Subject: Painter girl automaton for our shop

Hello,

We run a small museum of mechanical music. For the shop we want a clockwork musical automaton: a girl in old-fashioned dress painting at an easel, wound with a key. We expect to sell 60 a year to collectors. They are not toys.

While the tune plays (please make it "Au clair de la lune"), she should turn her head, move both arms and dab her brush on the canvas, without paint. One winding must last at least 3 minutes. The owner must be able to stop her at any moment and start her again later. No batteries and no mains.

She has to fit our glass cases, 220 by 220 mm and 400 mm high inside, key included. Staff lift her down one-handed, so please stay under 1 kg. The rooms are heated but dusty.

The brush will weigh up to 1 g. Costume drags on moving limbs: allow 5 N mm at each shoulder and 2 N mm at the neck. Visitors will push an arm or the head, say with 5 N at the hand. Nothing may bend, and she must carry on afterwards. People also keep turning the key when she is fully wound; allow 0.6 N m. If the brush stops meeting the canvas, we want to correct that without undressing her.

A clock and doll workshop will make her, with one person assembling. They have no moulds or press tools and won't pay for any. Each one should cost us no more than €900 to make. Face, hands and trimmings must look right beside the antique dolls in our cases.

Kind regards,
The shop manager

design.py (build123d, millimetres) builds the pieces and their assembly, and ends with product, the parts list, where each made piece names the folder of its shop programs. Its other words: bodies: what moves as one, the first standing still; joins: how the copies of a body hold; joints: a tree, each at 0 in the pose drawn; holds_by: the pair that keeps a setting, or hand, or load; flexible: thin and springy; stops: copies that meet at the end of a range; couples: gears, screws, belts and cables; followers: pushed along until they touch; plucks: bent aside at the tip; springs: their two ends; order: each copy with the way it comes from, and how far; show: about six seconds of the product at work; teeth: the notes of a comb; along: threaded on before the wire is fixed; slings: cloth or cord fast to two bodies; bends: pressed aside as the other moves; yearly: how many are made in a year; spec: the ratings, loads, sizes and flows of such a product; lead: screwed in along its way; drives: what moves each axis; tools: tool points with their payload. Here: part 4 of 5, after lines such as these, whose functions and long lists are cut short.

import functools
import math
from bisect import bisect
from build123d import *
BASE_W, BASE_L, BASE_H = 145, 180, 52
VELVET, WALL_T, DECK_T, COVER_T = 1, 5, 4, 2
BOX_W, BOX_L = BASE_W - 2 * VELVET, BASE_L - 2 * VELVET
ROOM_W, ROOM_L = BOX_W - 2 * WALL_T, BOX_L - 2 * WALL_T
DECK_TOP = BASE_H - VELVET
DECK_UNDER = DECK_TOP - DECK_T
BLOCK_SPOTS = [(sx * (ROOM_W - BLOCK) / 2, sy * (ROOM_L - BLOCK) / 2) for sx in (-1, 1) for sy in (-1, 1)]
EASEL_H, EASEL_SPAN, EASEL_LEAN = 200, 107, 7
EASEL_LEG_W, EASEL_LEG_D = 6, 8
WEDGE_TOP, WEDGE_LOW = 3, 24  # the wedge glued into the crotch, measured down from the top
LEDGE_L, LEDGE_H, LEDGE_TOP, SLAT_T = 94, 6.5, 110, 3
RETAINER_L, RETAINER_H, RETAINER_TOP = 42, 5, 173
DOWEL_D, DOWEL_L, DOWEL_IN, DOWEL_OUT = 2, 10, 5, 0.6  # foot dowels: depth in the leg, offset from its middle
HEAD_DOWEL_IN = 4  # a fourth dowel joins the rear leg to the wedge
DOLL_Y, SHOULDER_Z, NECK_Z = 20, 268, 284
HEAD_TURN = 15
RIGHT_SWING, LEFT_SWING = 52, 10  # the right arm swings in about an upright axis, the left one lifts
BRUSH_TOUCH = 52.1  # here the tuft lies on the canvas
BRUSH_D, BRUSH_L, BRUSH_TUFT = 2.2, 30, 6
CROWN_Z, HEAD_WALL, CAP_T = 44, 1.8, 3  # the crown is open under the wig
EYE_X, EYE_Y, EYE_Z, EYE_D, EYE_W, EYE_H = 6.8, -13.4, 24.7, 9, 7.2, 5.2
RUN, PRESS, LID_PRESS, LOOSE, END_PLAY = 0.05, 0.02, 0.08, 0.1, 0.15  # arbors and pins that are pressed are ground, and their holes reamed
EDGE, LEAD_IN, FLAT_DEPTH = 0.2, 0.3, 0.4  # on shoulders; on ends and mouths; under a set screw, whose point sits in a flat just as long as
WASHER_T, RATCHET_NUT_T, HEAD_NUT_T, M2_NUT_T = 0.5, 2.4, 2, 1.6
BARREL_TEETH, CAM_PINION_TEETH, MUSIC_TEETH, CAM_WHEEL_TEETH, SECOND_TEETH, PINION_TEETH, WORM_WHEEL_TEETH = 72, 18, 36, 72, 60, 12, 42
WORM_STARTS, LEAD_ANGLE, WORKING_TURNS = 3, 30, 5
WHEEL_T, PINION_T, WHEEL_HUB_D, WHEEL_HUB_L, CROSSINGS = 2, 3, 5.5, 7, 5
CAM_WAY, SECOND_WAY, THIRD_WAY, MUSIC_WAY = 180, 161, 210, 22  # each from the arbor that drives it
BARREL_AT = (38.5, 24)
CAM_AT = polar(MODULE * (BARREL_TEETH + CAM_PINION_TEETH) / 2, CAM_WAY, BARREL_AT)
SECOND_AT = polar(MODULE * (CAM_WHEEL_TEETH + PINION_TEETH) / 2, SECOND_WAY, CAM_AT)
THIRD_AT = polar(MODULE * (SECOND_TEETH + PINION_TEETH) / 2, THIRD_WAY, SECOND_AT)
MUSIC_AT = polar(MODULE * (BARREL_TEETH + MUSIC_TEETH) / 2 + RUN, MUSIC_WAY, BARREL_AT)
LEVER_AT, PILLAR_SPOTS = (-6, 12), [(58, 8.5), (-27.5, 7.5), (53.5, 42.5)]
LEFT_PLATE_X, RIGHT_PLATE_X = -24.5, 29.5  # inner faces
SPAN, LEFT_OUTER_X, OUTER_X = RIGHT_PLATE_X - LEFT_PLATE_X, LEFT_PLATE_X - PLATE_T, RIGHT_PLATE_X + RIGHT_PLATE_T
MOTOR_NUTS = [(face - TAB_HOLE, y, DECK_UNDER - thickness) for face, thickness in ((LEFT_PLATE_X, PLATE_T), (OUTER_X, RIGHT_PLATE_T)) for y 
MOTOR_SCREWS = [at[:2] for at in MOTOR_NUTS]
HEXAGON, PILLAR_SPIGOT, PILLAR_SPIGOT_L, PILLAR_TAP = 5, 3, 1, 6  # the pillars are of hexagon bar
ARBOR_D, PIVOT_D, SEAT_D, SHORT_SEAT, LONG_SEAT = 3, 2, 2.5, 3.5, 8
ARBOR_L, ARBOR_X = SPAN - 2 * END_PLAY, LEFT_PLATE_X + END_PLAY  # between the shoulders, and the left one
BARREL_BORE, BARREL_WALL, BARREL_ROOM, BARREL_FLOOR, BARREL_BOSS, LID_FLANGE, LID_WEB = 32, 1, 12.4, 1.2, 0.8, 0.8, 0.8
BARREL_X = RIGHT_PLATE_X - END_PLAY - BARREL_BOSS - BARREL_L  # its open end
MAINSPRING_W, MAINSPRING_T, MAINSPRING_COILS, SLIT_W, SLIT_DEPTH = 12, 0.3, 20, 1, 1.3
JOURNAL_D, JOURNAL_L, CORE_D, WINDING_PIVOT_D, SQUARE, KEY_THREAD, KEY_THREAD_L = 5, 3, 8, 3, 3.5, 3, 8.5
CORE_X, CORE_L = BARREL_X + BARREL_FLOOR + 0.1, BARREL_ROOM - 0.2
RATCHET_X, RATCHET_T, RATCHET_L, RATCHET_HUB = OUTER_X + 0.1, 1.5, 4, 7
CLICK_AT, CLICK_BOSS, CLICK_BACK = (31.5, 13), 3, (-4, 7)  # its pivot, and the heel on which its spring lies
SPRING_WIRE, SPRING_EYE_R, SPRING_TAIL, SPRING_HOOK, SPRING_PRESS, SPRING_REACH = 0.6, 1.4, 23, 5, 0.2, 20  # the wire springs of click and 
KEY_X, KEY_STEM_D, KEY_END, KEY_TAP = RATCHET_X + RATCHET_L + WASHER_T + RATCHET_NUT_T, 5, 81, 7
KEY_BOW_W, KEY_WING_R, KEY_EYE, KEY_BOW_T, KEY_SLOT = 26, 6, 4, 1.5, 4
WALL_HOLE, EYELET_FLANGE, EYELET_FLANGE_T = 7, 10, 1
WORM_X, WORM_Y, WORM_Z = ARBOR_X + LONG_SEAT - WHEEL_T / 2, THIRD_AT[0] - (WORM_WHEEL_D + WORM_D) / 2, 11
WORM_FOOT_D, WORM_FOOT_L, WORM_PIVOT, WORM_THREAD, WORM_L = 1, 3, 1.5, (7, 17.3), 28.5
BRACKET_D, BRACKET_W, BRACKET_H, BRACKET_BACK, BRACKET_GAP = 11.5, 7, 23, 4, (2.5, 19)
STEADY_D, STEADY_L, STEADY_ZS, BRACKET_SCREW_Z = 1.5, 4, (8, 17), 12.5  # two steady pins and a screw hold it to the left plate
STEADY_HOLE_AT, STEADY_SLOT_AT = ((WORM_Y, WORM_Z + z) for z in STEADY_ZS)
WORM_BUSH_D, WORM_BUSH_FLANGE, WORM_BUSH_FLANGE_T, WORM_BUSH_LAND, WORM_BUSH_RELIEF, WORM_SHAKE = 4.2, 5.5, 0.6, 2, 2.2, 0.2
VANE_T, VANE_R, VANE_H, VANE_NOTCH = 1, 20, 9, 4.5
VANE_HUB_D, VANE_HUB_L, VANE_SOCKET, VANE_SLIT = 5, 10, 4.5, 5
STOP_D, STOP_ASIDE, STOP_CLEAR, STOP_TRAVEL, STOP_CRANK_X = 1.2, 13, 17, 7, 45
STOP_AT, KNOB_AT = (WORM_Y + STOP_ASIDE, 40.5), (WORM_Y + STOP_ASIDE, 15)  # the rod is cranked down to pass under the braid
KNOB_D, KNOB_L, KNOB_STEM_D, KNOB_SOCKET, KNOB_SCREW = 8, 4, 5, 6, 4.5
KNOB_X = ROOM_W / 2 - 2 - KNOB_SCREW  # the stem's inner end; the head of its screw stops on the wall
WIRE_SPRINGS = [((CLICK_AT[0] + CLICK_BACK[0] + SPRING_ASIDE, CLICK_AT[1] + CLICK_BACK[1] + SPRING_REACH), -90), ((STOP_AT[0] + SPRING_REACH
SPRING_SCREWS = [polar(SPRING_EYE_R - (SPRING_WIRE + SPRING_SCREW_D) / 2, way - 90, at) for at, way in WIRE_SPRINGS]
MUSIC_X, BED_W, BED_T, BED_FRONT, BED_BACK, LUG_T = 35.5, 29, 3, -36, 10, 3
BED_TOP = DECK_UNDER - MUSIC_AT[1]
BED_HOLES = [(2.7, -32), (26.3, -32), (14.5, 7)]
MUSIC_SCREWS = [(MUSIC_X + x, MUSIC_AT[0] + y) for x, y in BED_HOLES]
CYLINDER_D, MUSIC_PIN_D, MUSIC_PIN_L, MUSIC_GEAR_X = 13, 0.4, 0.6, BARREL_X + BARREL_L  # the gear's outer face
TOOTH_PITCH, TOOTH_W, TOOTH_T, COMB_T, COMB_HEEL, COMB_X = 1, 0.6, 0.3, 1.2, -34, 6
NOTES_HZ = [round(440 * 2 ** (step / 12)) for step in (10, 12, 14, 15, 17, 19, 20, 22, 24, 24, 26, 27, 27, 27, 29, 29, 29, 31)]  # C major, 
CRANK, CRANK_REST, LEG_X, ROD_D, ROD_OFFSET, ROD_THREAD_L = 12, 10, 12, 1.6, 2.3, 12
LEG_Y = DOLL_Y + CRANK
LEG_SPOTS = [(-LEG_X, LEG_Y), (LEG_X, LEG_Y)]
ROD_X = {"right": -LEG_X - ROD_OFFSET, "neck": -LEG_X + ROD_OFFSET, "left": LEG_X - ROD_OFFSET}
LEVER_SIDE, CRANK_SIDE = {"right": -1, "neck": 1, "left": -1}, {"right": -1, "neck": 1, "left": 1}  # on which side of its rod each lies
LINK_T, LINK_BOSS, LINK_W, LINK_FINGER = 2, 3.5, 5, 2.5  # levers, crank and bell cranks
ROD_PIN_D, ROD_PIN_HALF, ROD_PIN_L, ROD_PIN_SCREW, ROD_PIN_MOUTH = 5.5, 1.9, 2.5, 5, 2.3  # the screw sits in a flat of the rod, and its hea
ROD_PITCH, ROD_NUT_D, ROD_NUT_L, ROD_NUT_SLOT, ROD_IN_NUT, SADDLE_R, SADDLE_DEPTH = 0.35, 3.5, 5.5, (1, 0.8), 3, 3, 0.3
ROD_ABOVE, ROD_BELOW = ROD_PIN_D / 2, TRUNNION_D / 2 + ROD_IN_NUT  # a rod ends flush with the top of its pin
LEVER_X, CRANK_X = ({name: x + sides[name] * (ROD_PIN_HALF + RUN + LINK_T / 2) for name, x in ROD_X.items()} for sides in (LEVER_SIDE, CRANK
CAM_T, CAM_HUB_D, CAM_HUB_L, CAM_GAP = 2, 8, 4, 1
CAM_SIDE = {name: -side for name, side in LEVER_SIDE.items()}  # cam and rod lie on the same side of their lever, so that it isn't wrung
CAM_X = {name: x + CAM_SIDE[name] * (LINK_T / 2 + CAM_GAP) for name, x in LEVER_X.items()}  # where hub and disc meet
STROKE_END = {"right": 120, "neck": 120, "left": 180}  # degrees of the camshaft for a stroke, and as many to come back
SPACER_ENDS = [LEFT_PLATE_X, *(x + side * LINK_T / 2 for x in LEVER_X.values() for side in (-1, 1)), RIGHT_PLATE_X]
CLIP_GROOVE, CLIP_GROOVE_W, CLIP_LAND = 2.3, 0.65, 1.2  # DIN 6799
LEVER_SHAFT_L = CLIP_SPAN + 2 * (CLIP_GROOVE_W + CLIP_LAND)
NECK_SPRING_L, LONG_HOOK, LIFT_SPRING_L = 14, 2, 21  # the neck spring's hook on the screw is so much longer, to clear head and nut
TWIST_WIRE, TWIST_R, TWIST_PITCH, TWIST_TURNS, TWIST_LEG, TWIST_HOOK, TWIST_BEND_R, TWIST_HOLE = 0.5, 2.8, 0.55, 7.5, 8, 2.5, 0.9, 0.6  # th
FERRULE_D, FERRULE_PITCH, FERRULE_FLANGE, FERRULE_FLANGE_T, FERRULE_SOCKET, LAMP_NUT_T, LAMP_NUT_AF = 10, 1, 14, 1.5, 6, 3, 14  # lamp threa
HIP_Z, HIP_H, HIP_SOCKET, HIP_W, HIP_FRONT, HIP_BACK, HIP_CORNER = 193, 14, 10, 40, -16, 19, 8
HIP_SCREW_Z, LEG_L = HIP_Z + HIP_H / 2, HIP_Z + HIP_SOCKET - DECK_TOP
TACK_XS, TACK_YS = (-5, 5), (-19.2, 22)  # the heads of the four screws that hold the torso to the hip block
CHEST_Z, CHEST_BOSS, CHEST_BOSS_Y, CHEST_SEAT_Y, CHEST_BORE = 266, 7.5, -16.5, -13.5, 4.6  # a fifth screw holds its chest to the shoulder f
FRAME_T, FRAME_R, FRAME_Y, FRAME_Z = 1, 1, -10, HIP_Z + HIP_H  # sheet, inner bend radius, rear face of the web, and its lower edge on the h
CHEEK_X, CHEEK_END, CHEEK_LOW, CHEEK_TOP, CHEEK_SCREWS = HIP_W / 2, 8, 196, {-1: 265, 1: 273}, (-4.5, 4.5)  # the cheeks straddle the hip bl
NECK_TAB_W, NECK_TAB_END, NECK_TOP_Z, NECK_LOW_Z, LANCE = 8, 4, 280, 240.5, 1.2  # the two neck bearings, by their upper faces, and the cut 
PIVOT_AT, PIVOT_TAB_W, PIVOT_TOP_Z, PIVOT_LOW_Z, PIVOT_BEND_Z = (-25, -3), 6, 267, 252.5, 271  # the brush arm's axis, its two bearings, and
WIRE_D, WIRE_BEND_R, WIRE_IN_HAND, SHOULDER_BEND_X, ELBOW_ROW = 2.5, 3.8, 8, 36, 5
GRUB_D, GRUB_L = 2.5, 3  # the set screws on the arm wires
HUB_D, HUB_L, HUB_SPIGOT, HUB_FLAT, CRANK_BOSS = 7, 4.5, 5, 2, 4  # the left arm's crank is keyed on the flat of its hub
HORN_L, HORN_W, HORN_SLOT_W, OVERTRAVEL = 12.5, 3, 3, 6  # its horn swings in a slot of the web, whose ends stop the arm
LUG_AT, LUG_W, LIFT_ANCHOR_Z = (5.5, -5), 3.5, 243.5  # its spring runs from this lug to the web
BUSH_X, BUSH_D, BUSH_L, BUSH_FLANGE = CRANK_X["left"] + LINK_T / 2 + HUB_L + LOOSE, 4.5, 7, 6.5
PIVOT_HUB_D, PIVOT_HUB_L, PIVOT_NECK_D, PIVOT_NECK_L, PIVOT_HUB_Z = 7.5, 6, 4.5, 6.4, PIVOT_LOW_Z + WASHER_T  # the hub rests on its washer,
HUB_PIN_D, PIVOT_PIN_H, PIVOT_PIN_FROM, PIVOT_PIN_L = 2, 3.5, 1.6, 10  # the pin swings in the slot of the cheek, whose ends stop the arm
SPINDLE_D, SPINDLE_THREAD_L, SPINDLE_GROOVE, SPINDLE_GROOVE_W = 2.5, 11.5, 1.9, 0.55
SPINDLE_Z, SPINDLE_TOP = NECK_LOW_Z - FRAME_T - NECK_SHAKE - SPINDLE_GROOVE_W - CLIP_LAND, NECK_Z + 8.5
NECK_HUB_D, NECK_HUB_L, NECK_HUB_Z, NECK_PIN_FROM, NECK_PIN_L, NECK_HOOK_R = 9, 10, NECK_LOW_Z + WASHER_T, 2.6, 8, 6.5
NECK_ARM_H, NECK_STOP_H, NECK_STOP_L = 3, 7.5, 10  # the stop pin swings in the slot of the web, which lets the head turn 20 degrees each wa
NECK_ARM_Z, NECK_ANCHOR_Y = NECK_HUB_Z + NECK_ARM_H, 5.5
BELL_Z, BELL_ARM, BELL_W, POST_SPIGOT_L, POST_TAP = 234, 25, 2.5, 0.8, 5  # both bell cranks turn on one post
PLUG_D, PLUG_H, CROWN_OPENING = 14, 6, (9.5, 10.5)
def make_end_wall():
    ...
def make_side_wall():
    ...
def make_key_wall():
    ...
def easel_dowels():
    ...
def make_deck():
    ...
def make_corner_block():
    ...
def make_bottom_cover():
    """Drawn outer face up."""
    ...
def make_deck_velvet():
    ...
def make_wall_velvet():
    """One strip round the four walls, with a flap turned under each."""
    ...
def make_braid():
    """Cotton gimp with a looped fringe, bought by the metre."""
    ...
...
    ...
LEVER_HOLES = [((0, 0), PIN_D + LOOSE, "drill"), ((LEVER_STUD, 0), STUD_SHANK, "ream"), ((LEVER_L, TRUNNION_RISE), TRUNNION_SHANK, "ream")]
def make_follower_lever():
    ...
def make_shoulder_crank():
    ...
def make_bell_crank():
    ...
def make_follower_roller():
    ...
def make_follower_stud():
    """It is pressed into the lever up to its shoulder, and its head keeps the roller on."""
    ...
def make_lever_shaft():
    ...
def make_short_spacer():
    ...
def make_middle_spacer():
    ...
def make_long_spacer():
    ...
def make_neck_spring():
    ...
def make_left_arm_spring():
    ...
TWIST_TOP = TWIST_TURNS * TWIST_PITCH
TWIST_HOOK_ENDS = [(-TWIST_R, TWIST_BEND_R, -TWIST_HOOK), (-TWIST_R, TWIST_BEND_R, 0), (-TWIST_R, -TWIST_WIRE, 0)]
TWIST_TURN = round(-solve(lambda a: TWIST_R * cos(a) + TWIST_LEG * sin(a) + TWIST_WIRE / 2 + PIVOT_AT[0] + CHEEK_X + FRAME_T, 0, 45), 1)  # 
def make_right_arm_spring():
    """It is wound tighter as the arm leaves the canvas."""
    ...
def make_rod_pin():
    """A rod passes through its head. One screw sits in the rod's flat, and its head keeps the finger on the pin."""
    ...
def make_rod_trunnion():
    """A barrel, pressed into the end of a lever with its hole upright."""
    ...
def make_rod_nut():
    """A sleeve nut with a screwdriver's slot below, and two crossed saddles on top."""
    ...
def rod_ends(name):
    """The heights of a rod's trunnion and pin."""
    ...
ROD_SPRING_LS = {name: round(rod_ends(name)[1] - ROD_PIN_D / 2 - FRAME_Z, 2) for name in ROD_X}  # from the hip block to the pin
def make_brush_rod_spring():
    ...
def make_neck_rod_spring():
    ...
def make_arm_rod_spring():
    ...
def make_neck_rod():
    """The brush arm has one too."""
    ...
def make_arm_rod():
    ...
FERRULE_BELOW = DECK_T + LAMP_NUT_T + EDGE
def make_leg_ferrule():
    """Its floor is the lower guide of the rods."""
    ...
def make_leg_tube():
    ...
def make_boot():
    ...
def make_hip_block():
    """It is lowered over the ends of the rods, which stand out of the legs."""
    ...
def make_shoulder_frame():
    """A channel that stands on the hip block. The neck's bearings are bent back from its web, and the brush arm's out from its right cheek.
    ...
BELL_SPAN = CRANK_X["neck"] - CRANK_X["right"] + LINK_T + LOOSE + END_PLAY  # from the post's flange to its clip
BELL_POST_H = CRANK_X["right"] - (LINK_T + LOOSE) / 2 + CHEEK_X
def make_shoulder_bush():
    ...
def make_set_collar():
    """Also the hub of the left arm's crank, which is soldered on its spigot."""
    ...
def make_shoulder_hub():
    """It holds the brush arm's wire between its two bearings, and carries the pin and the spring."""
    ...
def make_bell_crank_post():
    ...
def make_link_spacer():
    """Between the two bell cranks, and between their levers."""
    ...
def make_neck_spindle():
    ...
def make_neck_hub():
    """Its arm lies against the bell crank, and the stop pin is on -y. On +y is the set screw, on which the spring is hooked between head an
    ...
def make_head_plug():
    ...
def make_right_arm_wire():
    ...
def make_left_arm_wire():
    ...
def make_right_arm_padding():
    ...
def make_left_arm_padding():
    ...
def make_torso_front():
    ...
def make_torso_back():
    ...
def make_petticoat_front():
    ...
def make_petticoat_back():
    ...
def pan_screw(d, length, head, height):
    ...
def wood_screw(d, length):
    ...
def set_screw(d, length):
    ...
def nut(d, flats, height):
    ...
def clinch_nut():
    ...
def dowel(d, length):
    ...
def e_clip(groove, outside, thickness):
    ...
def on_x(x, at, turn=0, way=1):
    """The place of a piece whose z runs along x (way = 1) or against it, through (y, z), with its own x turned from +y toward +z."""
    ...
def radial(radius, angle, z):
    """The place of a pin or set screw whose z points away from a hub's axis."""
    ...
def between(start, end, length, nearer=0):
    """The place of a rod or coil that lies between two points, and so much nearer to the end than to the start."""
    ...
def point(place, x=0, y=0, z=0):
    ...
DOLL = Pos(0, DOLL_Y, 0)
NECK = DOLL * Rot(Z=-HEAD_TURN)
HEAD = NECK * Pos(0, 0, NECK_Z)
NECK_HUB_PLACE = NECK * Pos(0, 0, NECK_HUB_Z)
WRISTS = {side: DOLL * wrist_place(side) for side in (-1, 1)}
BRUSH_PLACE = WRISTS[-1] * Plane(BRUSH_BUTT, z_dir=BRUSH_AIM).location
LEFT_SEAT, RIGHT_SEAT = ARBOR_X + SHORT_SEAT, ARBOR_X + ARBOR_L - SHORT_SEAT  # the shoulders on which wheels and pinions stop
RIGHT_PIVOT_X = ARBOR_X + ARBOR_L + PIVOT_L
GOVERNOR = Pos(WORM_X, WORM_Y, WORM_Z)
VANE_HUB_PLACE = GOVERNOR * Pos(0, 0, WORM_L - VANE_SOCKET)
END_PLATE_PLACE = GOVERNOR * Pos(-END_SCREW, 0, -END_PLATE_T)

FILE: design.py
MAINSPRING_PLACE = on_x(CORE_X + LOOSE, BARREL_AT)
WIRE_SPRING_PLACES = [on_x(OUTER_X, *spring) for spring in WIRE_SPRINGS]
MUSIC_PLACE = Pos(MUSIC_X, *MUSIC_AT)
MUSIC_GEAR_PLACE = on_x(MUSIC_GEAR_X, MUSIC_AT, MUSIC_GEAR_TURN, -1)
KNOB_PLACE = on_x(KNOB_X, KNOB_AT, -90)
CAM_PLACES = {name: on_x(x, CAM_AT, 90 - 90 * CAM_SIDE[name], CAM_SIDE[name]) for name, x in CAM_X.items()}
LEVER_PLACES = {name: on_x(x - LINK_T / 2, LEVER_AT, lever_angle(name, 0)) for name, x in LEVER_X.items()}
STUD_PLACES, TRUNNION_PLACES = ([place * Pos(*at, LINK_T / 2) * Rot(Y=90 - 90 * CAM_SIDE[name]) * Pos(0, 0, -LINK_T / 2) for name, place in LEVER_PLACES.items()] for at, *_ in LEVER_HOLES[1:])
ROD_PLACES = {name: Pos(x, LEG_Y, rod_ends(name)[0] - ROD_BELOW) * Rot(Z=90 - 90 * CRANK_SIDE[name]) for name, x in ROD_X.items()}
ROD_PIN_PLACES = [on_x(x - CRANK_SIDE[name] * ROD_PIN_HALF, (LEG_Y, rod_ends(name)[1]), 90, CRANK_SIDE[name]) for name, x in ROD_X.items()]
SHOULDER_AT, BELL_AT = (DOLL_Y, SHOULDER_Z), (DOLL_Y, BELL_Z)
CRANK_PLACE = on_x(CRANK_X["left"] - LINK_T / 2, SHOULDER_AT, CRANK_REST)
COLLAR_PLACES = [on_x(BUSH_X - LOOSE, SHOULDER_AT, 90, -1), on_x(BUSH_X + BUSH_L + LOOSE, SHOULDER_AT, 90)]  # the hub of the crank, and the collar outside the bush
PIVOT = DOLL * Pos(*PIVOT_AT, PIVOT_HUB_Z)
TWIST_PLACE = PIVOT * Pos(0, 0, PIVOT_HUB_L + TWIST_BEND_R) * Rot(Z=TWIST_TURN)
NECK_SPRING_ENDS = point(NECK, 0, NECK_HOOK_R, NECK_ARM_Z), point(DOLL, CHEEK_X, NECK_ANCHOR_Y, NECK_ARM_Z)
LIFT_SPRING_ENDS = point(CRANK_PLACE, *LUG_AT, LINK_T / 2), point(DOLL, CRANK_X["left"], FRAME_Y, LIFT_ANCHOR_Z)

if __name__ == "__main__":
    end_wall, corner_block, pillar, wire_spring = make_end_wall(), make_corner_block(), make_pillar(), make_wire_spring()
    arbor, pinion, lever, rod_pin, trunnion, collar = make_train_arbor(), make_train_pinion(), make_follower_lever(), make_rod_pin(), make_rod_trunnion(), make_set_collar()
    link_spacer, short_rod, bell_crank, stud, roller, rod_nut = make_link_spacer(), make_neck_rod(), make_bell_crank(), make_follower_stud(), make_follower_roller(), make_rod_nut()
    ferrule, leg_tube, boot, eye, cuff = make_leg_ferrule(), make_leg_tube(), make_boot(), make_eye(), make_cuff_lace()
    m2x3, m2x4, m2x5, m2x6 = (pan_screw(2, length, 4, 1.6) for length in (3, 4, 5, 6))
    m25x8, m3_washer, m25_washer = pan_screw(2.5, 8, 5, 2.1), rod(7, WASHER_T, 3.2), rod(6, WASHER_T, 2.7)
    grub2, grub3, arm_grub, clip = set_screw(2, 2), set_screw(2, 3), set_screw(GRUB_D, GRUB_L), e_clip(CLIP_GROOVE, 6, 0.6)
    assembly = Compound(children=[
        Pos(0, 0, DECK_UNDER) * make_deck(),  # Deck-1
        *[Plane.XZ.offset(out).location * Pos(0, VELVET, 0) * end_wall for out in (ROOM_L / 2, -BOX_L / 2)],  # End wall
        on_x(-BOX_W / 2, (0, VELVET)) * make_side_wall(),  # Side wall-1
        on_x(ROOM_W / 2, (0, VELVET)) * make_key_wall(),  # Key wall-1
        *[Pos(x, y, VELVET + COVER_T) * corner_block for x, y in BLOCK_SPOTS],  # Corner block
        Pos(0, 0, VELVET + COVER_T) * Rot(Y=180) * make_bottom_cover(),  # Bottom cover-1
        *[Pos(x, y, VELVET) * Rot(X=180) * wood_screw(2.5, 16) for x, y in BLOCK_SPOTS],  # Cover screw
        Pos(0, 0, DECK_TOP) * make_deck_velvet(),  # Deck velvet-1
        Pos() * make_wall_velvet(),  # Wall velvet-1
        Pos() * make_braid(),  # Braid-1

        on_x(LEFT_OUTER_X, (0, 0)) * make_left_plate(),  # Left plate-1
        on_x(RIGHT_PLATE_X, (0, 0)) * make_right_plate(),  # Right plate-1
        *[on_x(LEFT_PLATE_X - PILLAR_SPIGOT_L, at) * pillar for at in PILLAR_SPOTS],  # Pillar
        *[on_x(x, at, way=way) * m2x5 for x, way in ((LEFT_OUTER_X, -1), (OUTER_X, 1)) for at in PILLAR_SPOTS],  # Pillar screw
        *[Pos(at) * Rot(X=180) * clinch_nut() for at in MOTOR_NUTS],  # Motor nut
        *[Pos(x, y, DECK_TOP) * m3_washer for x, y in MOTOR_SCREWS + MUSIC_SCREWS],  # Deck washer
        *[Pos(x, y, DECK_TOP + WASHER_T) * m25x8 for x, y in MOTOR_SCREWS],  # Motor screw
        on_x(BARREL_X, BARREL_AT) * make_barrel(),  # Barrel-1
        on_x(BARREL_X - LID_FLANGE, BARREL_AT) * make_barrel_lid(),  # Barrel lid-1
        MAINSPRING_PLACE * make_mainspring(),  # Mainspring-1
        on_x(WINDING_X, BARREL_AT) * make_winding_arbor(),  # Winding arbor-1
        on_x(RATCHET_X, BARREL_AT) * make_ratchet(),  # Ratchet-1
        on_x(RATCHET_X + RATCHET_L, BARREL_AT) * m3_washer,  # Ratchet washer-1
        on_x(KEY_X - RATCHET_NUT_T, BARREL_AT) * nut(KEY_THREAD, 5.5, RATCHET_NUT_T),  # Ratchet nut-1
        on_x(KEY_X, BARREL_AT) * make_key_stem(),  # Key stem-1
        Pos(KEY_END - KEY_SLOT, *BARREL_AT) * Rot(Z=-90) * Pos(0, 0, -KEY_BOW_T / 2) * make_key_bow(),  # Key bow-1
        on_x(BASE_W / 2 + EYELET_FLANGE_T, BARREL_AT, way=-1) * make_key_eyelet(),  # Key eyelet-1
        on_x(RATCHET_X, CLICK_AT) * make_click(),  # Click-1
        on_x(OUTER_X, CLICK_AT) * make_click_bush(),  # Click bush-1
        on_x(OUTER_X + length_of(CLICK_BUSH), CLICK_AT) * m2x4,  # Click screw-1
        *[place * wire_spring for place in WIRE_SPRING_PLACES],  # Wire spring
        *[on_x(OUTER_X + SPRING_WIRE, at) * m2x3 for at in SPRING_SCREWS],  # Spring screw

        on_x(WINDING_X, CAM_AT) * make_camshaft(),  # Camshaft-1
        on_x(RIGHT_SEAT, CAM_AT, meshed(CAM_WAY, BARREL_TEETH, CAM_PINION_TEETH)) * make_cam_pinion(),  # Cam pinion-1
        on_x(LEFT_SEAT - WHEEL_T, CAM_AT) * make_cam_wheel(),  # Cam wheel-1
        on_x(WINDING_X, SECOND_AT) * arbor,  # Train arbor-1
        on_x(RIGHT_PIVOT_X, THIRD_AT, way=-1) * arbor,  # Train arbor-2
        on_x(LEFT_SEAT - PINION_T, SECOND_AT, meshed(SECOND_WAY, CAM_WHEEL_TEETH, PINION_TEETH)) * pinion,  # Train pinion-1
        on_x(RIGHT_SEAT, THIRD_AT, meshed(THIRD_WAY, SECOND_TEETH, PINION_TEETH)) * pinion,  # Train pinion-2
        on_x(ARBOR_X + ARBOR_L - LONG_SEAT + WHEEL_HUB_L, SECOND_AT, way=-1) * make_second_wheel(),  # Second wheel-1
        on_x(ARBOR_X + LONG_SEAT, THIRD_AT, WORM_WHEEL_TWIST / 2 + 180, -1) * make_worm_wheel(),  # Worm wheel-1
        GOVERNOR * Rot(Z=90) * make_worm(),  # Worm-1
        VANE_HUB_PLACE * make_vane_hub(),  # Vane hub-1
        VANE_HUB_PLACE * radial(WORM_PIVOT / 2 + 2, -90, VANE_SOCKET / 2) * grub2,  # Vane set screw-1
        VANE_HUB_PLACE * Pos(0, VANE_T / 2, VANE_HUB_L - VANE_SLIT) * Rot(X=90) * make_vane(),  # Vane-1
        GOVERNOR * make_governor_bracket(),  # Governor bracket-1
        *[on_x(LEFT_OUTER_X, at) * dowel(STEADY_D, STEADY_L) for at in (STEADY_HOLE_AT, STEADY_SLOT_AT)],  # Steady pin
        on_x(LEFT_OUTER_X, (WORM_Y, WORM_Z + BRACKET_SCREW_Z), way=-1) * m2x5,  # Bracket screw-1
        GOVERNOR * Pos(0, 0, BRACKET_H + WORM_BUSH_FLANGE_T) * Rot(X=180) * make_worm_bush(),  # Worm bush-1
        GOVERNOR * radial((WORM_BUSH_D - PRESS) / 2 + 2, 0, BUSH_SCREW_Z) * grub2,  # Bush set screw-1
        END_PLATE_PLACE * make_end_plate(),  # End plate-1
        END_PLATE_PLACE * Rot(X=180) * m2x4,  # End plate screw-1
        Pos(0, STOP_AT[0], 0) * make_stop_rod(),  # Stop rod-1
        KNOB_PLACE * make_stop_knob(),  # Stop knob-1
        KNOB_PLACE * radial(STOP_D / 2 + 3, 0, KNOB_SCREW) * m2x3,  # Knob screw-1
        on_x(BASE_W / 2 + EYELET_FLANGE_T, KNOB_AT, way=-1) * make_stop_eyelet(),  # Stop eyelet-1

        MUSIC_PLACE * make_music_bedplate(),  # Music bedplate-1
        MUSIC_PLACE * make_music_comb(),  # Music comb-1
        MUSIC_PLACE * make_music_cylinder(),  # Music cylinder-1
        MUSIC_GEAR_PLACE * make_music_gear(),  # Music gear-1
        *[Pos(x, y, DECK_TOP + WASHER_T) * m25x8 for x, y in MUSIC_SCREWS],  # Music screw

        CAM_PLACES["neck"] * make_neck_cam(),  # Neck cam-1
        CAM_PLACES["right"] * make_right_arm_cam(),  # Right arm cam-1
        CAM_PLACES["left"] * make_left_arm_cam(),  # Left arm cam-1
        *[place * radial(ARBOR_D / 2 - FLAT_DEPTH + 3, -90, -CAM_HUB_L / 2) * grub3 for place in CAM_PLACES.values()],  # Cam set screw
        MUSIC_GEAR_PLACE * radial(ARBOR_D / 2 - FLAT_DEPTH + 3, 0, WHEEL_T + CAM_HUB_L / 2) * grub3,  # Gear set screw-1
        on_x((LEFT_OUTER_X + OUTER_X - LEVER_SHAFT_L) / 2, LEVER_AT) * make_lever_shaft(),  # Lever shaft-1
        *[on_x(x + way * END_PLAY, LEVER_AT, 90, way) * clip for x, way in ((LEFT_OUTER_X, -1), (OUTER_X, 1))],  # Lever clip
        on_x(SPACER_ENDS[0] + LOOSE / 2, LEVER_AT) * make_short_spacer(),  # Short spacer-1
        *[on_x(SPACER_ENDS[2] + RUN / 2, at) * link_spacer for at in (LEVER_AT, BELL_AT)],  # Link spacer
        on_x(SPACER_ENDS[4] + LOOSE / 2, LEVER_AT) * make_middle_spacer(),  # Middle spacer-1
        on_x(SPACER_ENDS[6] + LOOSE / 2, LEVER_AT) * make_long_spacer(),  # Long spacer-1
        *[place * lever for place in LEVER_PLACES.values()],  # Follower lever
        *[place * stud for place in STUD_PLACES],  # Follower stud
        *[place * Pos(0, 0, LINK_T + LOOSE) * roller for place in STUD_PLACES],  # Follower roller
        Pos(ROD_X["right"], LEG_Y, FRAME_Z) * make_brush_rod_spring(),  # Brush rod spring-1
        Pos(ROD_X["neck"], LEG_Y, FRAME_Z) * make_neck_rod_spring(),  # Neck rod spring-1
        Pos(ROD_X["left"], LEG_Y, FRAME_Z) * make_arm_rod_spring(),  # Arm rod spring-1
        ROD_PLACES["right"] * short_rod,  # Brush rod-1
        ROD_PLACES["neck"] * short_rod,  # Neck rod-1
        ROD_PLACES["left"] * make_arm_rod(),  # Arm rod-1
        *[place * trunnion for place in TRUNNION_PLACES],  # Rod trunnion
        *[place * Pos(0, 0, ROD_IN_NUT + SADDLE_DEPTH - ROD_NUT_L) * rod_nut for place in ROD_PLACES.values()],  # Rod nut
        *[place * rod_pin for place in ROD_PIN_PLACES],  # Rod pin
        *[place * Pos(0, 0, ROD_PIN_HALF + ROD_D / 2 - FLAT_DEPTH + ROD_PIN_SCREW) * m2x5 for place in ROD_PIN_PLACES],  # Rod pin screw

        *[Pos(x, y, DECK_TOP - FERRULE_BELOW) * ferrule for x, y in LEG_SPOTS],  # Leg ferrule
        *[Pos(x, y, DECK_UNDER - LAMP_NUT_T) * nut(FERRULE_D, LAMP_NUT_AF, LAMP_NUT_T) for x, y in LEG_SPOTS],  # Leg nut
        *[Pos(x, y, DECK_TOP) * leg_tube for x, y in LEG_SPOTS],  # Leg tube
        *[Pos(x, y, DECK_TOP + FERRULE_FLANGE_T) * boot for x, y in LEG_SPOTS],  # Boot
        DOLL * Pos(0, 0, HIP_Z) * make_hip_block(),  # Hip block-1
        DOLL * make_shoulder_frame(),  # Shoulder frame-1
        *[on_x(side * (CHEEK_X + FRAME_T), (DOLL_Y + y, HIP_SCREW_Z), way=side) * pan_screw(2.2, 9.5, 4.2, 1.8) for side in (-1, 1) for y in CHEEK_SCREWS],  # Frame screw
        on_x(BUSH_X, SHOULDER_AT) * make_shoulder_bush(),  # Shoulder bush-1
        CRANK_PLACE * make_shoulder_crank(),  # Shoulder crank-1
        *[place * collar for place in COLLAR_PLACES],  # Set collar
        *[place * radial(WIRE_D / 2 - flat + GRUB_L, 0, HUB_L / 2) * arm_grub for place, flat in zip(COLLAR_PLACES, (FLAT_DEPTH, 0))],  # Collar set screw
        DOLL * make_left_arm_wire(),  # Left arm wire-1
        between(*LIFT_SPRING_ENDS, LIFT_SPRING_L) * make_left_arm_spring(),  # Left arm spring-1
        DOLL * make_right_arm_wire(),  # Right arm wire-1
        PIVOT * make_shoulder_hub(),  # Shoulder hub-1
        PIVOT * radial(PIVOT_PIN_FROM, PIVOT_PIN_WAY, PIVOT_PIN_H) * dowel(HUB_PIN_D, PIVOT_PIN_L),  # Shoulder pin-1
        PIVOT * radial(WIRE_D / 2 - FLAT_DEPTH + GRUB_L, 90, PIVOT_PIN_H) * arm_grub,  # Shoulder set screw-1
        TWIST_PLACE * make_right_arm_spring(),  # Right arm spring-1
        *[on_x(CRANK_X[name] - LINK_T / 2, BELL_AT, CRANK_ENDS[name][0]) * bell_crank for name in ("right", "neck")],  # Bell crank
        on_x(-CHEEK_X - POST_SPIGOT_L, BELL_AT) * make_bell_crank_post(),  # Bell crank post-1
        on_x(-CHEEK_X - FRAME_T, BELL_AT, way=-1) * m2x4,  # Post screw-1
        on_x(BELL_POST_H + BELL_SPAN - CHEEK_X, BELL_AT, 90) * clip,  # Post clip-1

        NECK * Pos(0, 0, SPINDLE_Z) * make_neck_spindle(),  # Neck spindle-1
        NECK * Pos(0, 0, SPINDLE_Z + CLIP_LAND) * Rot(Z=-90) * e_clip(SPINDLE_GROOVE, 4.5, 0.5),  # Neck clip-1
        *[place * Pos(0, 0, -WASHER_T) * m25_washer for place in (NECK_HUB_PLACE, PIVOT)],  # Thrust washer
        NECK_HUB_PLACE * make_neck_hub(),  # Neck hub-1
        NECK_HUB_PLACE * radial(SPINDLE_D / 2 - FLAT_DEPTH + 6, 90, NECK_ARM_H) * m2x6,  # Neck set screw-1
        NECK_HUB_PLACE * radial(NECK_HUB_D / 2, 90, NECK_ARM_H) * nut(2, 4, M2_NUT_T),  # Neck lock nut-1
        NECK_HUB_PLACE * radial(NECK_PIN_FROM, NECK_ARM_WAY + HEAD_TURN, NECK_ARM_H) * dowel(HUB_PIN_D, NECK_PIN_L),  # Neck arm-1
        NECK_HUB_PLACE * radial(NECK_PIN_FROM, 270, NECK_STOP_H) * dowel(HUB_PIN_D, NECK_STOP_L),  # Neck stop pin-1
        between(*NECK_SPRING_ENDS, NECK_SPRING_L, LONG_HOOK) * make_neck_spring(),  # Neck spring-1
        *[HEAD * Pos(0, 0, z) * nut(SPINDLE_D, 5, HEAD_NUT_T) for z in (-HEAD_NUT_T, PLUG_H)],  # Head nut
        HEAD * make_head_plug(),  # Head plug-1
        DOLL * make_torso_front(),  # Torso front-1
        DOLL * make_torso_back(),  # Torso back-1
        *[DOLL * Plane((x, y, HIP_SCREW_Z), z_dir=(0, y, 0)).location * wood_screw(2, 12) for y in TACK_YS for x in TACK_XS],  # Torso screw
        DOLL * Pos(0, CHEST_SEAT_Y, CHEST_Z) * Rot(X=90) * pan_screw(2.2, 6.5, 4.2, 1.8),  # Chest screw-1

        HEAD * make_head(),  # Head-1
        *[HEAD * Pos(side * EYE_X, EYE_Y, EYE_Z) * eye for side in (-1, 1)],  # Eye
        HEAD * Pos(0, 0, CROWN_Z) * make_crown_cap(),  # Crown cap-1
        HEAD * make_wig(),  # Wig-1
        HEAD * make_bonnet(),  # Bonnet-1
        HEAD * make_bonnet_lace(),  # Bonnet lace-1
        DOLL * make_right_arm_padding(),  # Right arm padding-1
        DOLL * make_left_arm_padding(),  # Left arm padding-1
        DOLL * make_right_sleeve(),  # Right sleeve-1
        DOLL * make_left_sleeve(),  # Left sleeve-1
        *[DOLL * cuff_place(side) * cuff for side in (-1, 1)],  # Cuff lace
        WRISTS[-1] * make_right_hand(),  # Right hand-1
        WRISTS[1] * make_left_hand(),  # Left hand-1
        BRUSH_PLACE * make_brush(),  # Brush-1
        DOLL * make_bodice_front(),  # Bodice front-1
        DOLL * make_bodice_back(),  # Bodice back-1
        DOLL * make_yoke_lace(),  # Yoke lace-1
        DOLL * make_neck_scarf(),  # Neck scarf-1
        DOLL * make_petticoat_front(),  # Petticoat front-1
        DOLL * make_petticoat_back(),  # Petticoat back-1
        DOLL * make_skirt_front(),  # Skirt front-1
        DOLL * make_skirt_back(),  # Skirt back-1
        DOLL * make_hem_lace(),  # Hem lace-1
        DOLL * make_flounce(),  # Flounce-1

        EASEL_LEG_PLACES[-1] * make_near_easel_leg(),  # Near easel leg-1
        EASEL_LEG_PLACES[1] * make_far_easel_leg(),  # Far easel leg-1
        STRUT_PLACE * make_rear_easel_leg(),  # Rear easel leg-1
        EASEL_FRAME * Pos(0, 0, EASEL_H) * make_easel_wedge(),  # Easel wedge-1
        EASEL_FRAME * Pos(0, (EASEL_LEG_D + SLAT_T) / 2, LEDGE_TOP - LEDGE_H / 2) * make_easel_ledge(),  # Easel ledge-1
        EASEL_FRAME * Pos(0, (EASEL_LEG_D + SLAT_T) / 2, RETAINER_TOP - RETAINER_H / 2) * make_easel_retainer(),  # Easel retainer-1
        *[Pos(x, y, BASE_H + DOWEL_IN - DOWEL_L) * dowel(DOWEL_D, DOWEL_L) for x, y in easel_dowels()],  # Easel dowel
        EASEL_FRAME * Pos(0, 0, EASEL_H - WEDGE_LOW - HEAD_DOWEL_IN) * dowel(DOWEL_D, DOWEL_L),  # Wedge dowel-1
        canvas_place() * make_canvas(),  # Canvas-1
        canvas_place() * make_canvas_backing(),  # Canvas backing-1
    ])


# ---- Product
BRASS, SHEET_BRASS, STEEL, TOUGH_STEEL = "brass C360", "brass C260", "free-cutting steel 11SMnPb30", "alloy steel 42CrMo4"
UP, DOWN, LEFTWARD, RIGHTWARD, FRONT, BACK = [0, 0, 1], [0, 0, -1], [1, 0, 0], [-1, 0, 0], [0, -1, 0], [0, 1, 0]  # her left is +x
ALUMINIUM = "aluminium 6061-T6"
RODS, ROD_SPRINGS = ["Brush rod-1", "Neck rod-1", "Arm rod-1"], ["Brush rod spring-1", "Neck rod spring-1", "Arm rod spring-1"]
MUSIC = "18-note music movement playing Au clair de la lune, without spring and governor, with extended cylinder shaft 3 x 13, flatted"


def free_swing(half_slot, distance):
    """How far a hub's pin turns each way in a slot of the shoulder frame."""
    return math.degrees(math.atan2(half_slot, distance) - math.asin(HUB_PIN_D / 2 / math.hypot(half_slot, distance)))


# Pushed one way, a limb leaves its rod; pushed the other, the rod leaves its cam. Then it meets the shoulder frame, or the brush meets the canvas.
RIGHT_STOPS = [round(-free_swing(PIVOT_TAB_W / 2 + LANCE, -PIVOT_AT[0] - CHEEK_X) - PIVOT_PIN_WAY, 1), BRUSH_TOUCH]
LEFT_STOPS = [-OVERTRAVEL, LEFT_SWING + OVERTRAVEL]
NECK_STOPS = [round(HEAD_TURN + side * free_swing(NECK_TAB_W / 2 + LANCE, FRAME_T - FRAME_Y), 1) for side in (-1, 1)]


def made(material, finish, *names, **words):
    return {name: {"folder": name.lower().replace(" ", "_"), "material": material, "finish": finish, **words} for name in names}


def standard(size, *names):
    return {name: {"bought": size} for name in names}


def trimming(name, what, colour, grams):
    return {name: {"bought": what, "material": "fabric", "finish": colour + " fabric", "grams": grams}}


def thread(d, pitch, start, end, male=False):
    return {"male": male, "d": d, "pitch": pitch, "from": list(start), "to": list(end)}


def copies(name, *numbers):
    return [f"{name}-{k}" for k in numbers]


def ones(*names):
    return [name if name[-1].isdigit() else name + "-1" for name in names]


def joined(how, first, *others):
    return [[*ones(other, first), how] for other in others]


def put(way, travel, *names, **words):
    return {"put": [name if name[0] == "@" else ones(name)[0] for name in names], "from": list(way), "travel": travel, **words}


def start(name):
    return {"put": ones(name)}


def moved(path, *names):
    return {"put": [name if name[0] == "@" else ones(name)[0] for name in names], "path": [list(move) for move in path]}


def wound(name, how="wound"):
    return {"put": ones(name), "in_place": how}


def group(name, *steps):
    return {"group": name, "steps": list(steps)}


def axis_of(place, way=1):
    return [round(way * v, 4) for v in Plane(place).z_dir]


def hinge(name, at, axis, **words):
    return {"name": name, "type": "hinge", "on": "frame", "moves": name, "at": list(at), "axis": axis, **words}


def geared(follows, drive, ratio, *gears):
    return {"follows": follows, "drive": drive, "ratio": ratio, "between": ones(*gears)}


def from_rest(rest, end):
    return sorted((0, round(end - rest, 2)))


def lever_steps(name, k):
    """Roller, stud and trunnion go on one side of a lever."""
    way = [CAM_SIDE[name], 0, 0]
    return [group(name + " roller", start(f"Follower stud-{k}"), put([LEVER_SIDE[name], 0, 0], 8, f"Follower roller-{k}")),
            group(name + " lever", start(f"Follower lever-{k}"), put(way, 8, f"@{name} roller"), put(way, 8, f"Rod trunnion-{k}"))]


def set_screw_way(place, angle=0):
    return axis_of(place * radial(0, angle, 0))


product = {
    "name": "Clockwork musical automaton, girl painting",
    "yearly": 60,
    "pieces": {
        **made("plywood", "birch", "Deck", "Bottom cover"),
        **made("spruce", "spruce", "End wall", "Side wall", "Key wall", "Corner block"),
        **made("beech", "beech", "Hip block", "Head plug"),
        **made("beech", "#1c1c20 paint", "Near easel leg", "Far easel leg", "Rear easel leg", "Easel wedge", "Easel ledge", "Easel retainer"),
        **made("beech", "#5a3626 paint", "Brush"),
        **made("card", "#d8c2a4 paint", "Canvas"),
        **made("cork", "cork", "Crown cap"),
        **made("fabric", "#6b5040 fabric", "Canvas backing"),
        **made("fabric", "#d98466 fabric", "Deck velvet"),
        **made("fabric", "#8f3d30 fabric", "Wall velvet"),
        **made("fabric", "#e2bfa6 fabric", "Bodice front", "Bodice back"),
        **made("fabric", "#e2bb98 fabric", "Right sleeve", "Left sleeve"),
        **made("fabric", "#0c0d14 fabric", "Skirt front", "Skirt back"),
        **made("fabric", "#14151b fabric", "Bonnet"),
        **made("fabric", "#e8e2d4 fabric", "Petticoat front", "Petticoat back"),
        **made("resin", "#1c1c20 paint", "Boot"),
        **made("PA12", "#d9d2c2 plastic", "Torso front", "Torso back"),
        **made(SHEET_BRASS, "brass", "Left plate", "Right plate", "Key bow", "Shoulder frame", "Shoulder crank", "Bell crank"),
        **made("aluminium 5052-H32", "aluminium", "Vane"),
        **made(ALUMINIUM, "aluminium", "Pillar", "Leg tube"),
        **made(BRASS, "brass", "Barrel", "Barrel lid", "Key eyelet", "Stop eyelet", "Stop knob", "Click bush", "Governor bracket", "Worm bush", "Vane hub", "Cam wheel", "Second wheel", "Worm wheel", "Music gear",
               "Neck cam", "Right arm cam", "Left arm cam", "Short spacer", "Link spacer", "Middle spacer", "Long spacer", "Follower roller", "Rod pin", "Rod trunnion",
               "Shoulder bush", "Set collar", "Shoulder hub", "Neck hub", "Leg ferrule"),
        **made(BRASS, "brass", "Key stem", threads=[thread(KEY_THREAD, 0.5, (0, 0, 0), (0, 0, KEY_TAP))]),
        **made(BRASS, "brass", "Rod nut", threads=[thread(ROD_D, ROD_PITCH, (0, 0, 0), (0, 0, ROD_NUT_L))]),
        **made(TOUGH_STEEL, "steel", "Neck spindle"),
        **made(TOUGH_STEEL, "steel", "Arm rod", threads=[thread(ROD_D, ROD_PITCH, (0, 0, 0), (0, 0, ROD_THREAD_L), True)]),
        **made(TOUGH_STEEL, "steel", "Neck rod", "Brush rod", folder="neck_rod", threads=[thread(ROD_D, ROD_PITCH, (0, 0, 0), (0, 0, ROD_THREAD_L), True)]),
        **made(TOUGH_STEEL, "steel", "Winding arbor", threads=[thread(KEY_THREAD, 0.5, (0, 0, length_of(WINDING_ARBOR) - KEY_THREAD_L), (0, 0, length_of(WINDING_ARBOR)), True)]),
        **made(STEEL, "steel", "Camshaft", "Train arbor", "Cam pinion", "Train pinion", "Worm", "Ratchet", "Lever shaft", "Follower stud", "Bell crank post"),
        **made("steel DC01", "steel", "Follower lever", "Click"),
        **made("spring steel", "steel", "Stop rod", "Right arm wire", "Left arm wire"),  # piano wire
        **made("spring steel", "steel", "End plate", "Brush rod spring", "Arm rod spring", "Neck rod spring", "Left arm spring", "Neck spring"),
        **made("spring steel", "steel", "Wire spring", "Right arm spring", flexible=True),
        "Mainspring": {"bought": "clock mainspring 12 x 0.3 x 1250 with hooked ends, 0.3 N m", "material": "spring steel", "finish": "blackened steel", "flexible": True},
        "Music bedplate": {"bought": MUSIC, "material": "zinc", "finish": "zinc", "threads": [thread(2.5, 0.45, (*at, BED_TOP), (*at, BED_TOP - BED_T)) for at in BED_HOLES]},
        "Music comb": {"bought": MUSIC, "material": "spring steel", "finish": "steel"},
        "Music cylinder": {"bought": MUSIC, "material": BRASS, "finish": "brass", "grams": 9},  # its drum is hollow
        "Leg nut": {"bought": "brass lamp nut M10 x 1", "material": BRASS, "finish": "brass", "threads": [thread(FERRULE_D, FERRULE_PITCH, (0, 0, 0), (0, 0, LAMP_NUT_T))]},
        "Head": {"bought": "bisque doll's head 35 wide, with open crown and cut eyes", "material": "porcelain", "finish": "#e0c6bb paint"},
        "Right hand": {"bought": "bisque doll's right hand, holding", "material": "porcelain", "finish": "#e3d0ae paint"},
        "Left hand": {"bought": "bisque doll's left hand", "material": "porcelain", "finish": "#e3d0ae paint"},
        "Eye": {"bought": "glass doll's eye 9", "material": "glass", "finish": "#1c2648 plastic"},
        **trimming("Wig", "mohair doll's wig", "#d6ae62", 5),
        **trimming("Braid", "cotton gimp braid with looped fringe, by the metre", "#dcc4a2", 9),
        **trimming("Flounce", "cotton lace 55 wide, by the metre", "#e6d7ae", 2),
        **trimming("Neck scarf", "black lace ribbon 18 wide, by the metre", "#25252a", 1),
        **trimming("Hem lace", "cotton lace edging, by the metre", "#e3d3b0", 0.5),
        **trimming("Bonnet lace", "cotton lace picot edging, by the metre", "#e6d7ae", 0.2),
        **trimming("Yoke lace", "ecru lace ruche, by the metre", "#d9bd85", 0.3),
        **trimming("Cuff lace", "ecru lace frill, by the metre", "#d9bd85", 0.1),
        "Right arm padding": {"bought": "wool felt strip, 0.1 m", "material": "felt", "finish": "#f0ece0 fabric", "grams": 0.2},
        "Left arm padding": {"bought": "wool felt strip, 0.1 m", "material": "felt", "finish": "#f0ece0 fabric", "grams": 0.2},
        **standard("ISO7045 M2x3", "Spring screw", "Knob screw"),
        **standard("ISO7045 M2x4", "Click screw", "End plate screw", "Post screw"),
        **standard("ISO7045 M2x5", "Pillar screw", "Bracket screw", "Rod pin screw"),
        **standard("ISO7045 M2x6", "Neck set screw"),
        **standard("ISO4032 M2", "Neck lock nut"),
        **standard("CLINCH M2.5", "Motor nut"),
        **standard("ISO7045 M2.5x8", "Motor screw", "Music screw"),
        **standard("ISO4026 M2x2", "Vane set screw", "Bush set screw"),
        **standard("ISO4026 M2x3", "Cam set screw", "Gear set screw"),
        **standard("ISO4026 M2.5x3", "Collar set screw", "Shoulder set screw"),
        **standard("WOOD 2.5x16", "Cover screw"),
        **standard("WOOD 2x12", "Torso screw"),
        **standard("TAPPING 2.2x6.5", "Chest screw"),
        **standard("TAPPING 2.2x9.5", "Frame screw"),
        **standard("ISO7089 M3", "Ratchet washer", "Deck washer"),
        **standard("ISO7089 M2.5", "Thrust washer"),
        **standard("ISO4032 M3", "Ratchet nut"),
        **standard("ISO4032 M2.5", "Head nut"),
        **standard("DIN6799 2.3", "Lever clip", "Post clip"),
        **standard("DIN6799 1.9", "Neck clip"),
        **standard("ISO2338 1.5x4", "Steady pin"),
        **standard("ISO2338 2x8", "Neck arm"),
        **standard("ISO2338 2x10", "Easel dowel", "Wedge dowel", "Neck stop pin", "Shoulder pin"),
    },
    "bodies": {
        "frame": ones("Deck"),
        "key": ones("Winding arbor", "Ratchet", "Ratchet washer", "Ratchet nut", "Key stem", "Key bow"),
        "click": ones("Click"),
        "barrel": ones("Barrel", "Barrel lid"),
        "cylinder": ones("Music cylinder", "Music gear", "Gear set screw"),
        "camshaft": ones("Camshaft", "Cam pinion", "Cam wheel", "Neck cam", "Right arm cam", "Left arm cam") + copies("Cam set screw", 1, 2, 3),
        "second arbor": ones("Train arbor-1", "Train pinion-1", "Second wheel"),
        "third arbor": ones("Train arbor-2", "Train pinion-2", "Worm wheel"),
        "governor": ones("Worm", "Vane hub", "Vane set screw", "Vane"),
        "stop": ones("Stop rod", "Stop knob", "Knob screw"),
        **{f"{name} lever": [f"Follower lever-{k}", f"Follower stud-{k}", f"Follower roller-{k}", f"Rod trunnion-{k}"] for k, name in enumerate(ROD_X, 1)},
        **{f"{name} rod": [rod, f"Rod nut-{k}", f"Rod pin-{k}", f"Rod pin screw-{k}"] for k, (name, rod) in enumerate(zip(ROD_X, RODS), 1)},
        "right bell crank": ones("Bell crank-1"),
        "neck bell crank": ones("Bell crank-2"),
        "right shoulder": ones("Right arm wire", "Shoulder hub", "Shoulder pin", "Shoulder set screw", "Right arm padding", "Right sleeve", "Cuff lace-1", "Right hand", "Brush"),
        "left shoulder": ones("Left arm wire", "Shoulder crank", "Left arm padding", "Left sleeve", "Cuff lace-2", "Left hand") + copies("Set collar", 1, 2) + copies("Collar set screw", 1, 2),
        "neck": ones("Neck spindle", "Neck clip", "Neck hub", "Neck set screw", "Neck lock nut", "Neck arm", "Neck stop pin", "Head nut-1", "Head nut-2", "Head plug", "Head", "Eye-1", "Eye-2", "Crown cap", "Wig", "Bonnet", "Bonnet lace"),
    },
    "joins": [  # the screws and nuts of the mechanism, but for the rods' nuts, are also locked with shellac
        *joined("glue", "Deck", "End wall-1", "End wall-2", "Side wall", "Key wall", "Deck velvet", *copies("Easel dowel", 1, 2, 3)),
        *joined("glue", "Side wall", "End wall-1", "End wall-2", "Corner block-1", "Corner block-2"),
        *joined("glue", "Key wall", "End wall-1", "End wall-2", "Corner block-3", "Corner block-4", "Key eyelet", "Stop eyelet"),
        *joined("glue", "End wall-1", "Corner block-1", "Corner block-3"),
        *joined("glue", "End wall-2", "Corner block-2", "Corner block-4"),
        *joined("glue", "Wall velvet", "End wall-1", "End wall-2", "Side wall", "Key wall", "Braid"),
        *joined("press", "Left plate", *copies("Motor nut", 1, 2)),
        *joined("press", "Right plate", *copies("Motor nut", 3, 4)),
        *joined("press", "Barrel", "Barrel lid"),
        *joined("press", "Camshaft", "Cam pinion", "Cam wheel"),
        *joined("press", "Train arbor-1", "Train pinion-1", "Second wheel"),
        *joined("press", "Train arbor-2", "Train pinion-2", "Worm wheel"),
        *joined("glue", "Vane hub", "Vane"),
        *joined("press", "Governor bracket", "Steady pin-1", "Steady pin-2"),
        *joined("press", "Shoulder hub", "Shoulder pin"),
        *joined("press", "Neck hub", "Neck arm", "Neck stop pin"),
        *(join for k in (1, 2, 3) for join in joined("press", f"Follower lever-{k}", f"Follower stud-{k}", f"Rod trunnion-{k}")),
        *joined("solder", "Key stem", "Key bow"),
        *joined("solder", "Shoulder frame", "Shoulder bush"),
        *joined("solder", "Set collar", "Shoulder crank"),
        *(join for k in (1, 2) for join in joined("glue", f"Leg tube-{k}", f"Leg ferrule-{k}", f"Boot-{k}", "Hip block")),
        *joined("glue", "Torso front", "Torso back"),
        *joined("glue", "Neck spindle", "Head plug"),
        *joined("glue", "Head", "Head plug", "Eye-1", "Eye-2", "Crown cap"),
        *joined("glue", "Crown cap", "Wig"),
        *joined("sew", "Bonnet", "Wig", "Bonnet lace"),
        *joined("glue", "Right arm wire", "Right hand", "Right arm padding"),
        *joined("glue", "Left arm wire", "Left hand", "Left arm padding"),
        *joined("glue", "Right hand", "Brush"),
        *joined("glue", "Right arm padding", "Right sleeve"),
        *joined("glue", "Left arm padding", "Left sleeve"),
        *joined("sew", "Right sleeve", "Bodice front", "Bodice back", "Cuff lace-1"),
        *joined("sew", "Left sleeve", "Bodice front", "Bodice back", "Cuff lace-2"),
        *joined("sew", "Bodice front", "Bodice back", "Yoke lace", "Neck scarf", "Petticoat front", "Skirt front"),
        *joined("sew", "Bodice back", "Petticoat back", "Skirt back"),
        *joined("sew", "Petticoat front", "Petticoat back"),
        *joined("sew", "Skirt front", "Skirt back", "Hem lace", "Flounce"),
        *joined("glue", "Easel wedge", "Near easel leg", "Far easel leg", "Rear easel leg"),
        *joined("glue", "Wedge dowel", "Easel wedge", "Rear easel leg"),
        *(join for k, leg in enumerate(("Near", "Far", "Rear"), 1) for join in joined("glue", leg + " easel leg", f"Easel dowel-{k}")),
        *(join for leg in ("Near", "Far") for join in joined("glue", leg + " easel leg", "Easel ledge", "Easel retainer")),
        *joined("glue", "Canvas backing", "Canvas", "Easel retainer"),
        *joined("glue", "Canvas", "Easel ledge"),
    ],
    "joints": [
        hinge("key", (RATCHET_X, *BARREL_AT), RIGHTWARD, holds_by=ones("Click", "Ratchet")),  # it turns one way only, until the spring is tight
        hinge("click", (RATCHET_X, *CLICK_AT), LEFTWARD, range=[0, 12]),
        hinge("barrel", (BARREL_X, *BARREL_AT), RIGHTWARD, range=[0, 360 * WORKING_TURNS]),  # no stop ends these turns: the spring runs down until the figure stalls
        hinge("cylinder", (MUSIC_X, *MUSIC_AT), LEFTWARD),
        hinge("camshaft", (0, *CAM_AT), LEFTWARD),
        hinge("second arbor", (0, *SECOND_AT), RIGHTWARD),
        hinge("third arbor", (0, *THIRD_AT), LEFTWARD),
        hinge("governor", point(GOVERNOR), UP),
        {"name": "stop", "type": "slide", "on": "frame", "moves": "stop", "at": [OUTER_X, *STOP_AT], "axis": RIGHTWARD, "range": [0, STOP_TRAVEL], "holds_by": ones("Wire spring-2", "Stop rod")},
        *(hinge(f"{name} lever", (x, *LEVER_AT), LEFTWARD, range=from_rest(lever_angle(name, 0), lever_angle(name, STROKE_END[name]))) for name, x in LEVER_X.items()),
        *({"name": f"{name} rod", "type": "slide", "on": "frame", "moves": f"{name} rod", "at": [x, LEG_Y, DECK_TOP], "axis": UP, "range": from_rest(rod_height(name, 0), rod_height(name, STROKE_END[name]))}
          for name, x in ROD_X.items()),
        *(hinge(f"{name} bell crank", (CRANK_X[name], *BELL_AT), LEFTWARD, range=from_rest(*CRANK_ENDS[name])) for name in ("right", "neck")),
        hinge("right shoulder", point(PIVOT, z=PIVOT_PIN_H), UP, range=RIGHT_STOPS),
        hinge("left shoulder", (CHEEK_X, *SHOULDER_AT), RIGHTWARD, range=LEFT_STOPS),
        hinge("neck", (0, DOLL_Y, NECK_Z), UP, range=NECK_STOPS),
    ],
    "stops": [
        {"joint": "stop", "at": 0, "between": ones("Knob screw", "Key wall")},
        {"joint": "stop", "at": STOP_TRAVEL, "between": ones("Stop knob", "Stop eyelet")},
        *({"joint": "right shoulder", "at": at, "between": ones(*pair)} for at, pair in zip(RIGHT_STOPS, (("Shoulder pin", "Shoulder frame"), ("Brush", "Canvas")))),
        *({"joint": "left shoulder", "at": at, "between": ones("Shoulder crank", "Shoulder frame")} for at in LEFT_STOPS),
        *({"joint": "neck", "at": at, "between": ones("Neck stop pin", "Shoulder frame")} for at in NECK_STOPS),
    ],
    "couples": [
        geared("camshaft", "barrel", BARREL_TEETH / CAM_PINION_TEETH, "Cam pinion", "Barrel"),
        geared("cylinder", "barrel", BARREL_TEETH / MUSIC_TEETH, "Music gear", "Barrel"),
        geared("second arbor", "camshaft", CAM_WHEEL_TEETH / PINION_TEETH, "Train pinion-1", "Cam wheel"),
        geared("third arbor", "second arbor", SECOND_TEETH / PINION_TEETH, "Train pinion-2", "Second wheel"),
        {**geared("governor", "third arbor", WORM_WHEEL_TEETH / WORM_STARTS, "Worm", "Worm wheel"), "starts": WORM_STARTS},
    ],
    "followers": [
        {"joint": "click", "between": ones("Click", "Ratchet"), "toward": -1},
        *({"joint": f"{name} lever", "between": ones(f"Follower roller-{k}", cam), "toward": 1} for k, (name, cam) in enumerate(zip(ROD_X, ("Right arm cam", "Neck cam", "Left arm cam")), 1)),
        *({"joint": f"{name} rod", "between": [f"Rod nut-{k}", f"Rod trunnion-{k}"], "toward": 1} for k, name in enumerate(ROD_X, 1)),
        *({"joint": f"{name} bell crank", "between": [f"Bell crank-{k}", f"Rod pin-{k}"], "toward": -1} for k, name in enumerate(("right", "neck"), 1)),
        {"joint": "right shoulder", "between": ones("Shoulder pin", "Bell crank-1"), "toward": 1},
        {"joint": "neck", "between": ones("Neck arm", "Bell crank-2"), "toward": -1},
        {"joint": "left shoulder", "between": ones("Shoulder crank", "Rod pin-3"), "toward": 1},
    ],
    "slings": [["Right sleeve-1", "frame", "right shoulder"], ["Left sleeve-1", "frame", "left shoulder"]],
    "plucks": [ones("Music comb", "Music cylinder")],
    "teeth": [{"note_hz": hz, "root": point(MUSIC_PLACE, COMB_X + k * TOOTH_PITCH, COMB_TIP - tooth_length(hz)), "tip": point(MUSIC_PLACE, COMB_X + k * TOOTH_PITCH, COMB_TIP)} for k, hz in enumerate(NOTES_HZ)],
    "bends": [ones("Wire spring-2", "Stop rod")],
    "springs": [
        {"copy": "Mainspring-1", "from": ["key", point(MAINSPRING_PLACE, CORE_D / 2 - SLIT_DEPTH / 2, 0, MAINSPRING_W / 2)], "to": ["barrel", point(MAINSPRING_PLACE, (BARREL_BORE + BARREL_WALL) / 2, 0, MAINSPRING_W / 2)]},
        {"copy": "Wire spring-1", "from": ["frame", point(WIRE_SPRING_PLACES[0], *WIRE_SPRING[0])], "to": ["click", point(WIRE_SPRING_PLACES[0], *WIRE_SPRING[-1])]},
        *({"copy": copy, "from": ["frame", [x, LEG_Y, FRAME_Z]], "to": [f"{name} rod", [x, LEG_Y, FRAME_Z + ROD_SPRING_LS[name]]]} for (name, x), copy in zip(ROD_X.items(), ROD_SPRINGS)),
        {"copy": "Right arm spring-1", "from": ["frame", point(TWIST_PLACE, TWIST_R, TWIST_LEG, TWIST_TOP)], "to": ["right shoulder", point(TWIST_PLACE, *TWIST_HOOK_ENDS[0])]},
        {"copy": "Left arm spring-1", "from": ["left shoulder", LIFT_SPRING_ENDS[0]], "to": ["frame", LIFT_SPRING_ENDS[1]]},
        {"copy": "Neck spring-1", "from": ["neck", NECK_SPRING_ENDS[0]], "to": ["frame", NECK_SPRING_ENDS[1]]},
    ],
    # The wound spring is the only supply: there is no electrical part, and the three rods take the place of cables.
    "drives": [{"joint": "barrel", "by": ones("Mainspring", "Barrel"), "rated": 0.14, "peak": 0.26, "speed": 9}],  # a spring motor, whose fixed part is the arbor on its click
    "tools": [{"on": "Brush-1", "at": point(BRUSH_PLACE, z=BRUSH_L), "payload_kg": 0.001}],
    "order": [
        start("Deck"),
        put(FRONT, 20, "End wall-1"), put(BACK, 20, "End wall-2"), put(RIGHTWARD, 20, "Side wall"), put(LEFTWARD, 20, "Key wall"),
        put(DOWN, 30, *copies("Corner block", 1, 2, 3, 4)),
        put(UP, 10, "Deck velvet"), wound("Wall velvet"), put(LEFTWARD, 15, "Key eyelet", "Stop eyelet"),
        *(step for k in (1, 2) for step in (group(f"leg {k}", start(f"Leg ferrule-{k}"), put(UP, 10, f"Leg tube-{k}"), put(UP, LEG_L, f"Boot-{k}")), put(UP, 15, f"@leg {k}"))),
        put(DOWN, 50, "Leg nut-1", "Leg nut-2"),

        group("barrel", start("Barrel"), put(RIGHTWARD, 30, "Winding arbor"), wound("Mainspring"), put(RIGHTWARD, 50, "Barrel lid")),
        group("camshaft", start("Camshaft"), put(RIGHTWARD, 30, "Neck cam"), put(RIGHTWARD, 20, "Right arm cam"), put(LEFTWARD, 30, "Left arm cam"), put(DOWN, 15, *copies("Cam set screw", 1, 2, 3)),
              put(RIGHTWARD, 8, "Cam wheel"), put(LEFTWARD, 8, "Cam pinion")),
        group("second arbor", start("Train arbor-1"), put(RIGHTWARD, 8, "Train pinion-1"), put(LEFTWARD, 12, "Second wheel")),
        group("third arbor", start("Train arbor-2"), put(LEFTWARD, 8, "Train pinion-2"), put(RIGHTWARD, 12, "Worm wheel")),
        *(step for k, name in enumerate(ROD_X, 1) for step in lever_steps(name, k)),
        group("right plate", start("Right plate"), put(DOWN, 5, *copies("Motor nut", 3, 4))),
        group("vane", start("Vane hub"), put(UP, 10, "Vane")),
        group("governor", start("Governor bracket"), put(RIGHTWARD, 5, "Steady pin-1", "Steady pin-2"), put(DOWN, 5, "End plate"), put(DOWN, 6, "End plate screw"),
              put(UP, 25, "Worm"), put(UP, 15, "Worm bush"), put(LEFTWARD, 5, "Bush set screw"), put(UP, 8, "@vane"), put(FRONT, 5, "Vane set screw")),
        group("music", {"put": ones("Music bedplate", "Music comb", "Music cylinder")}),
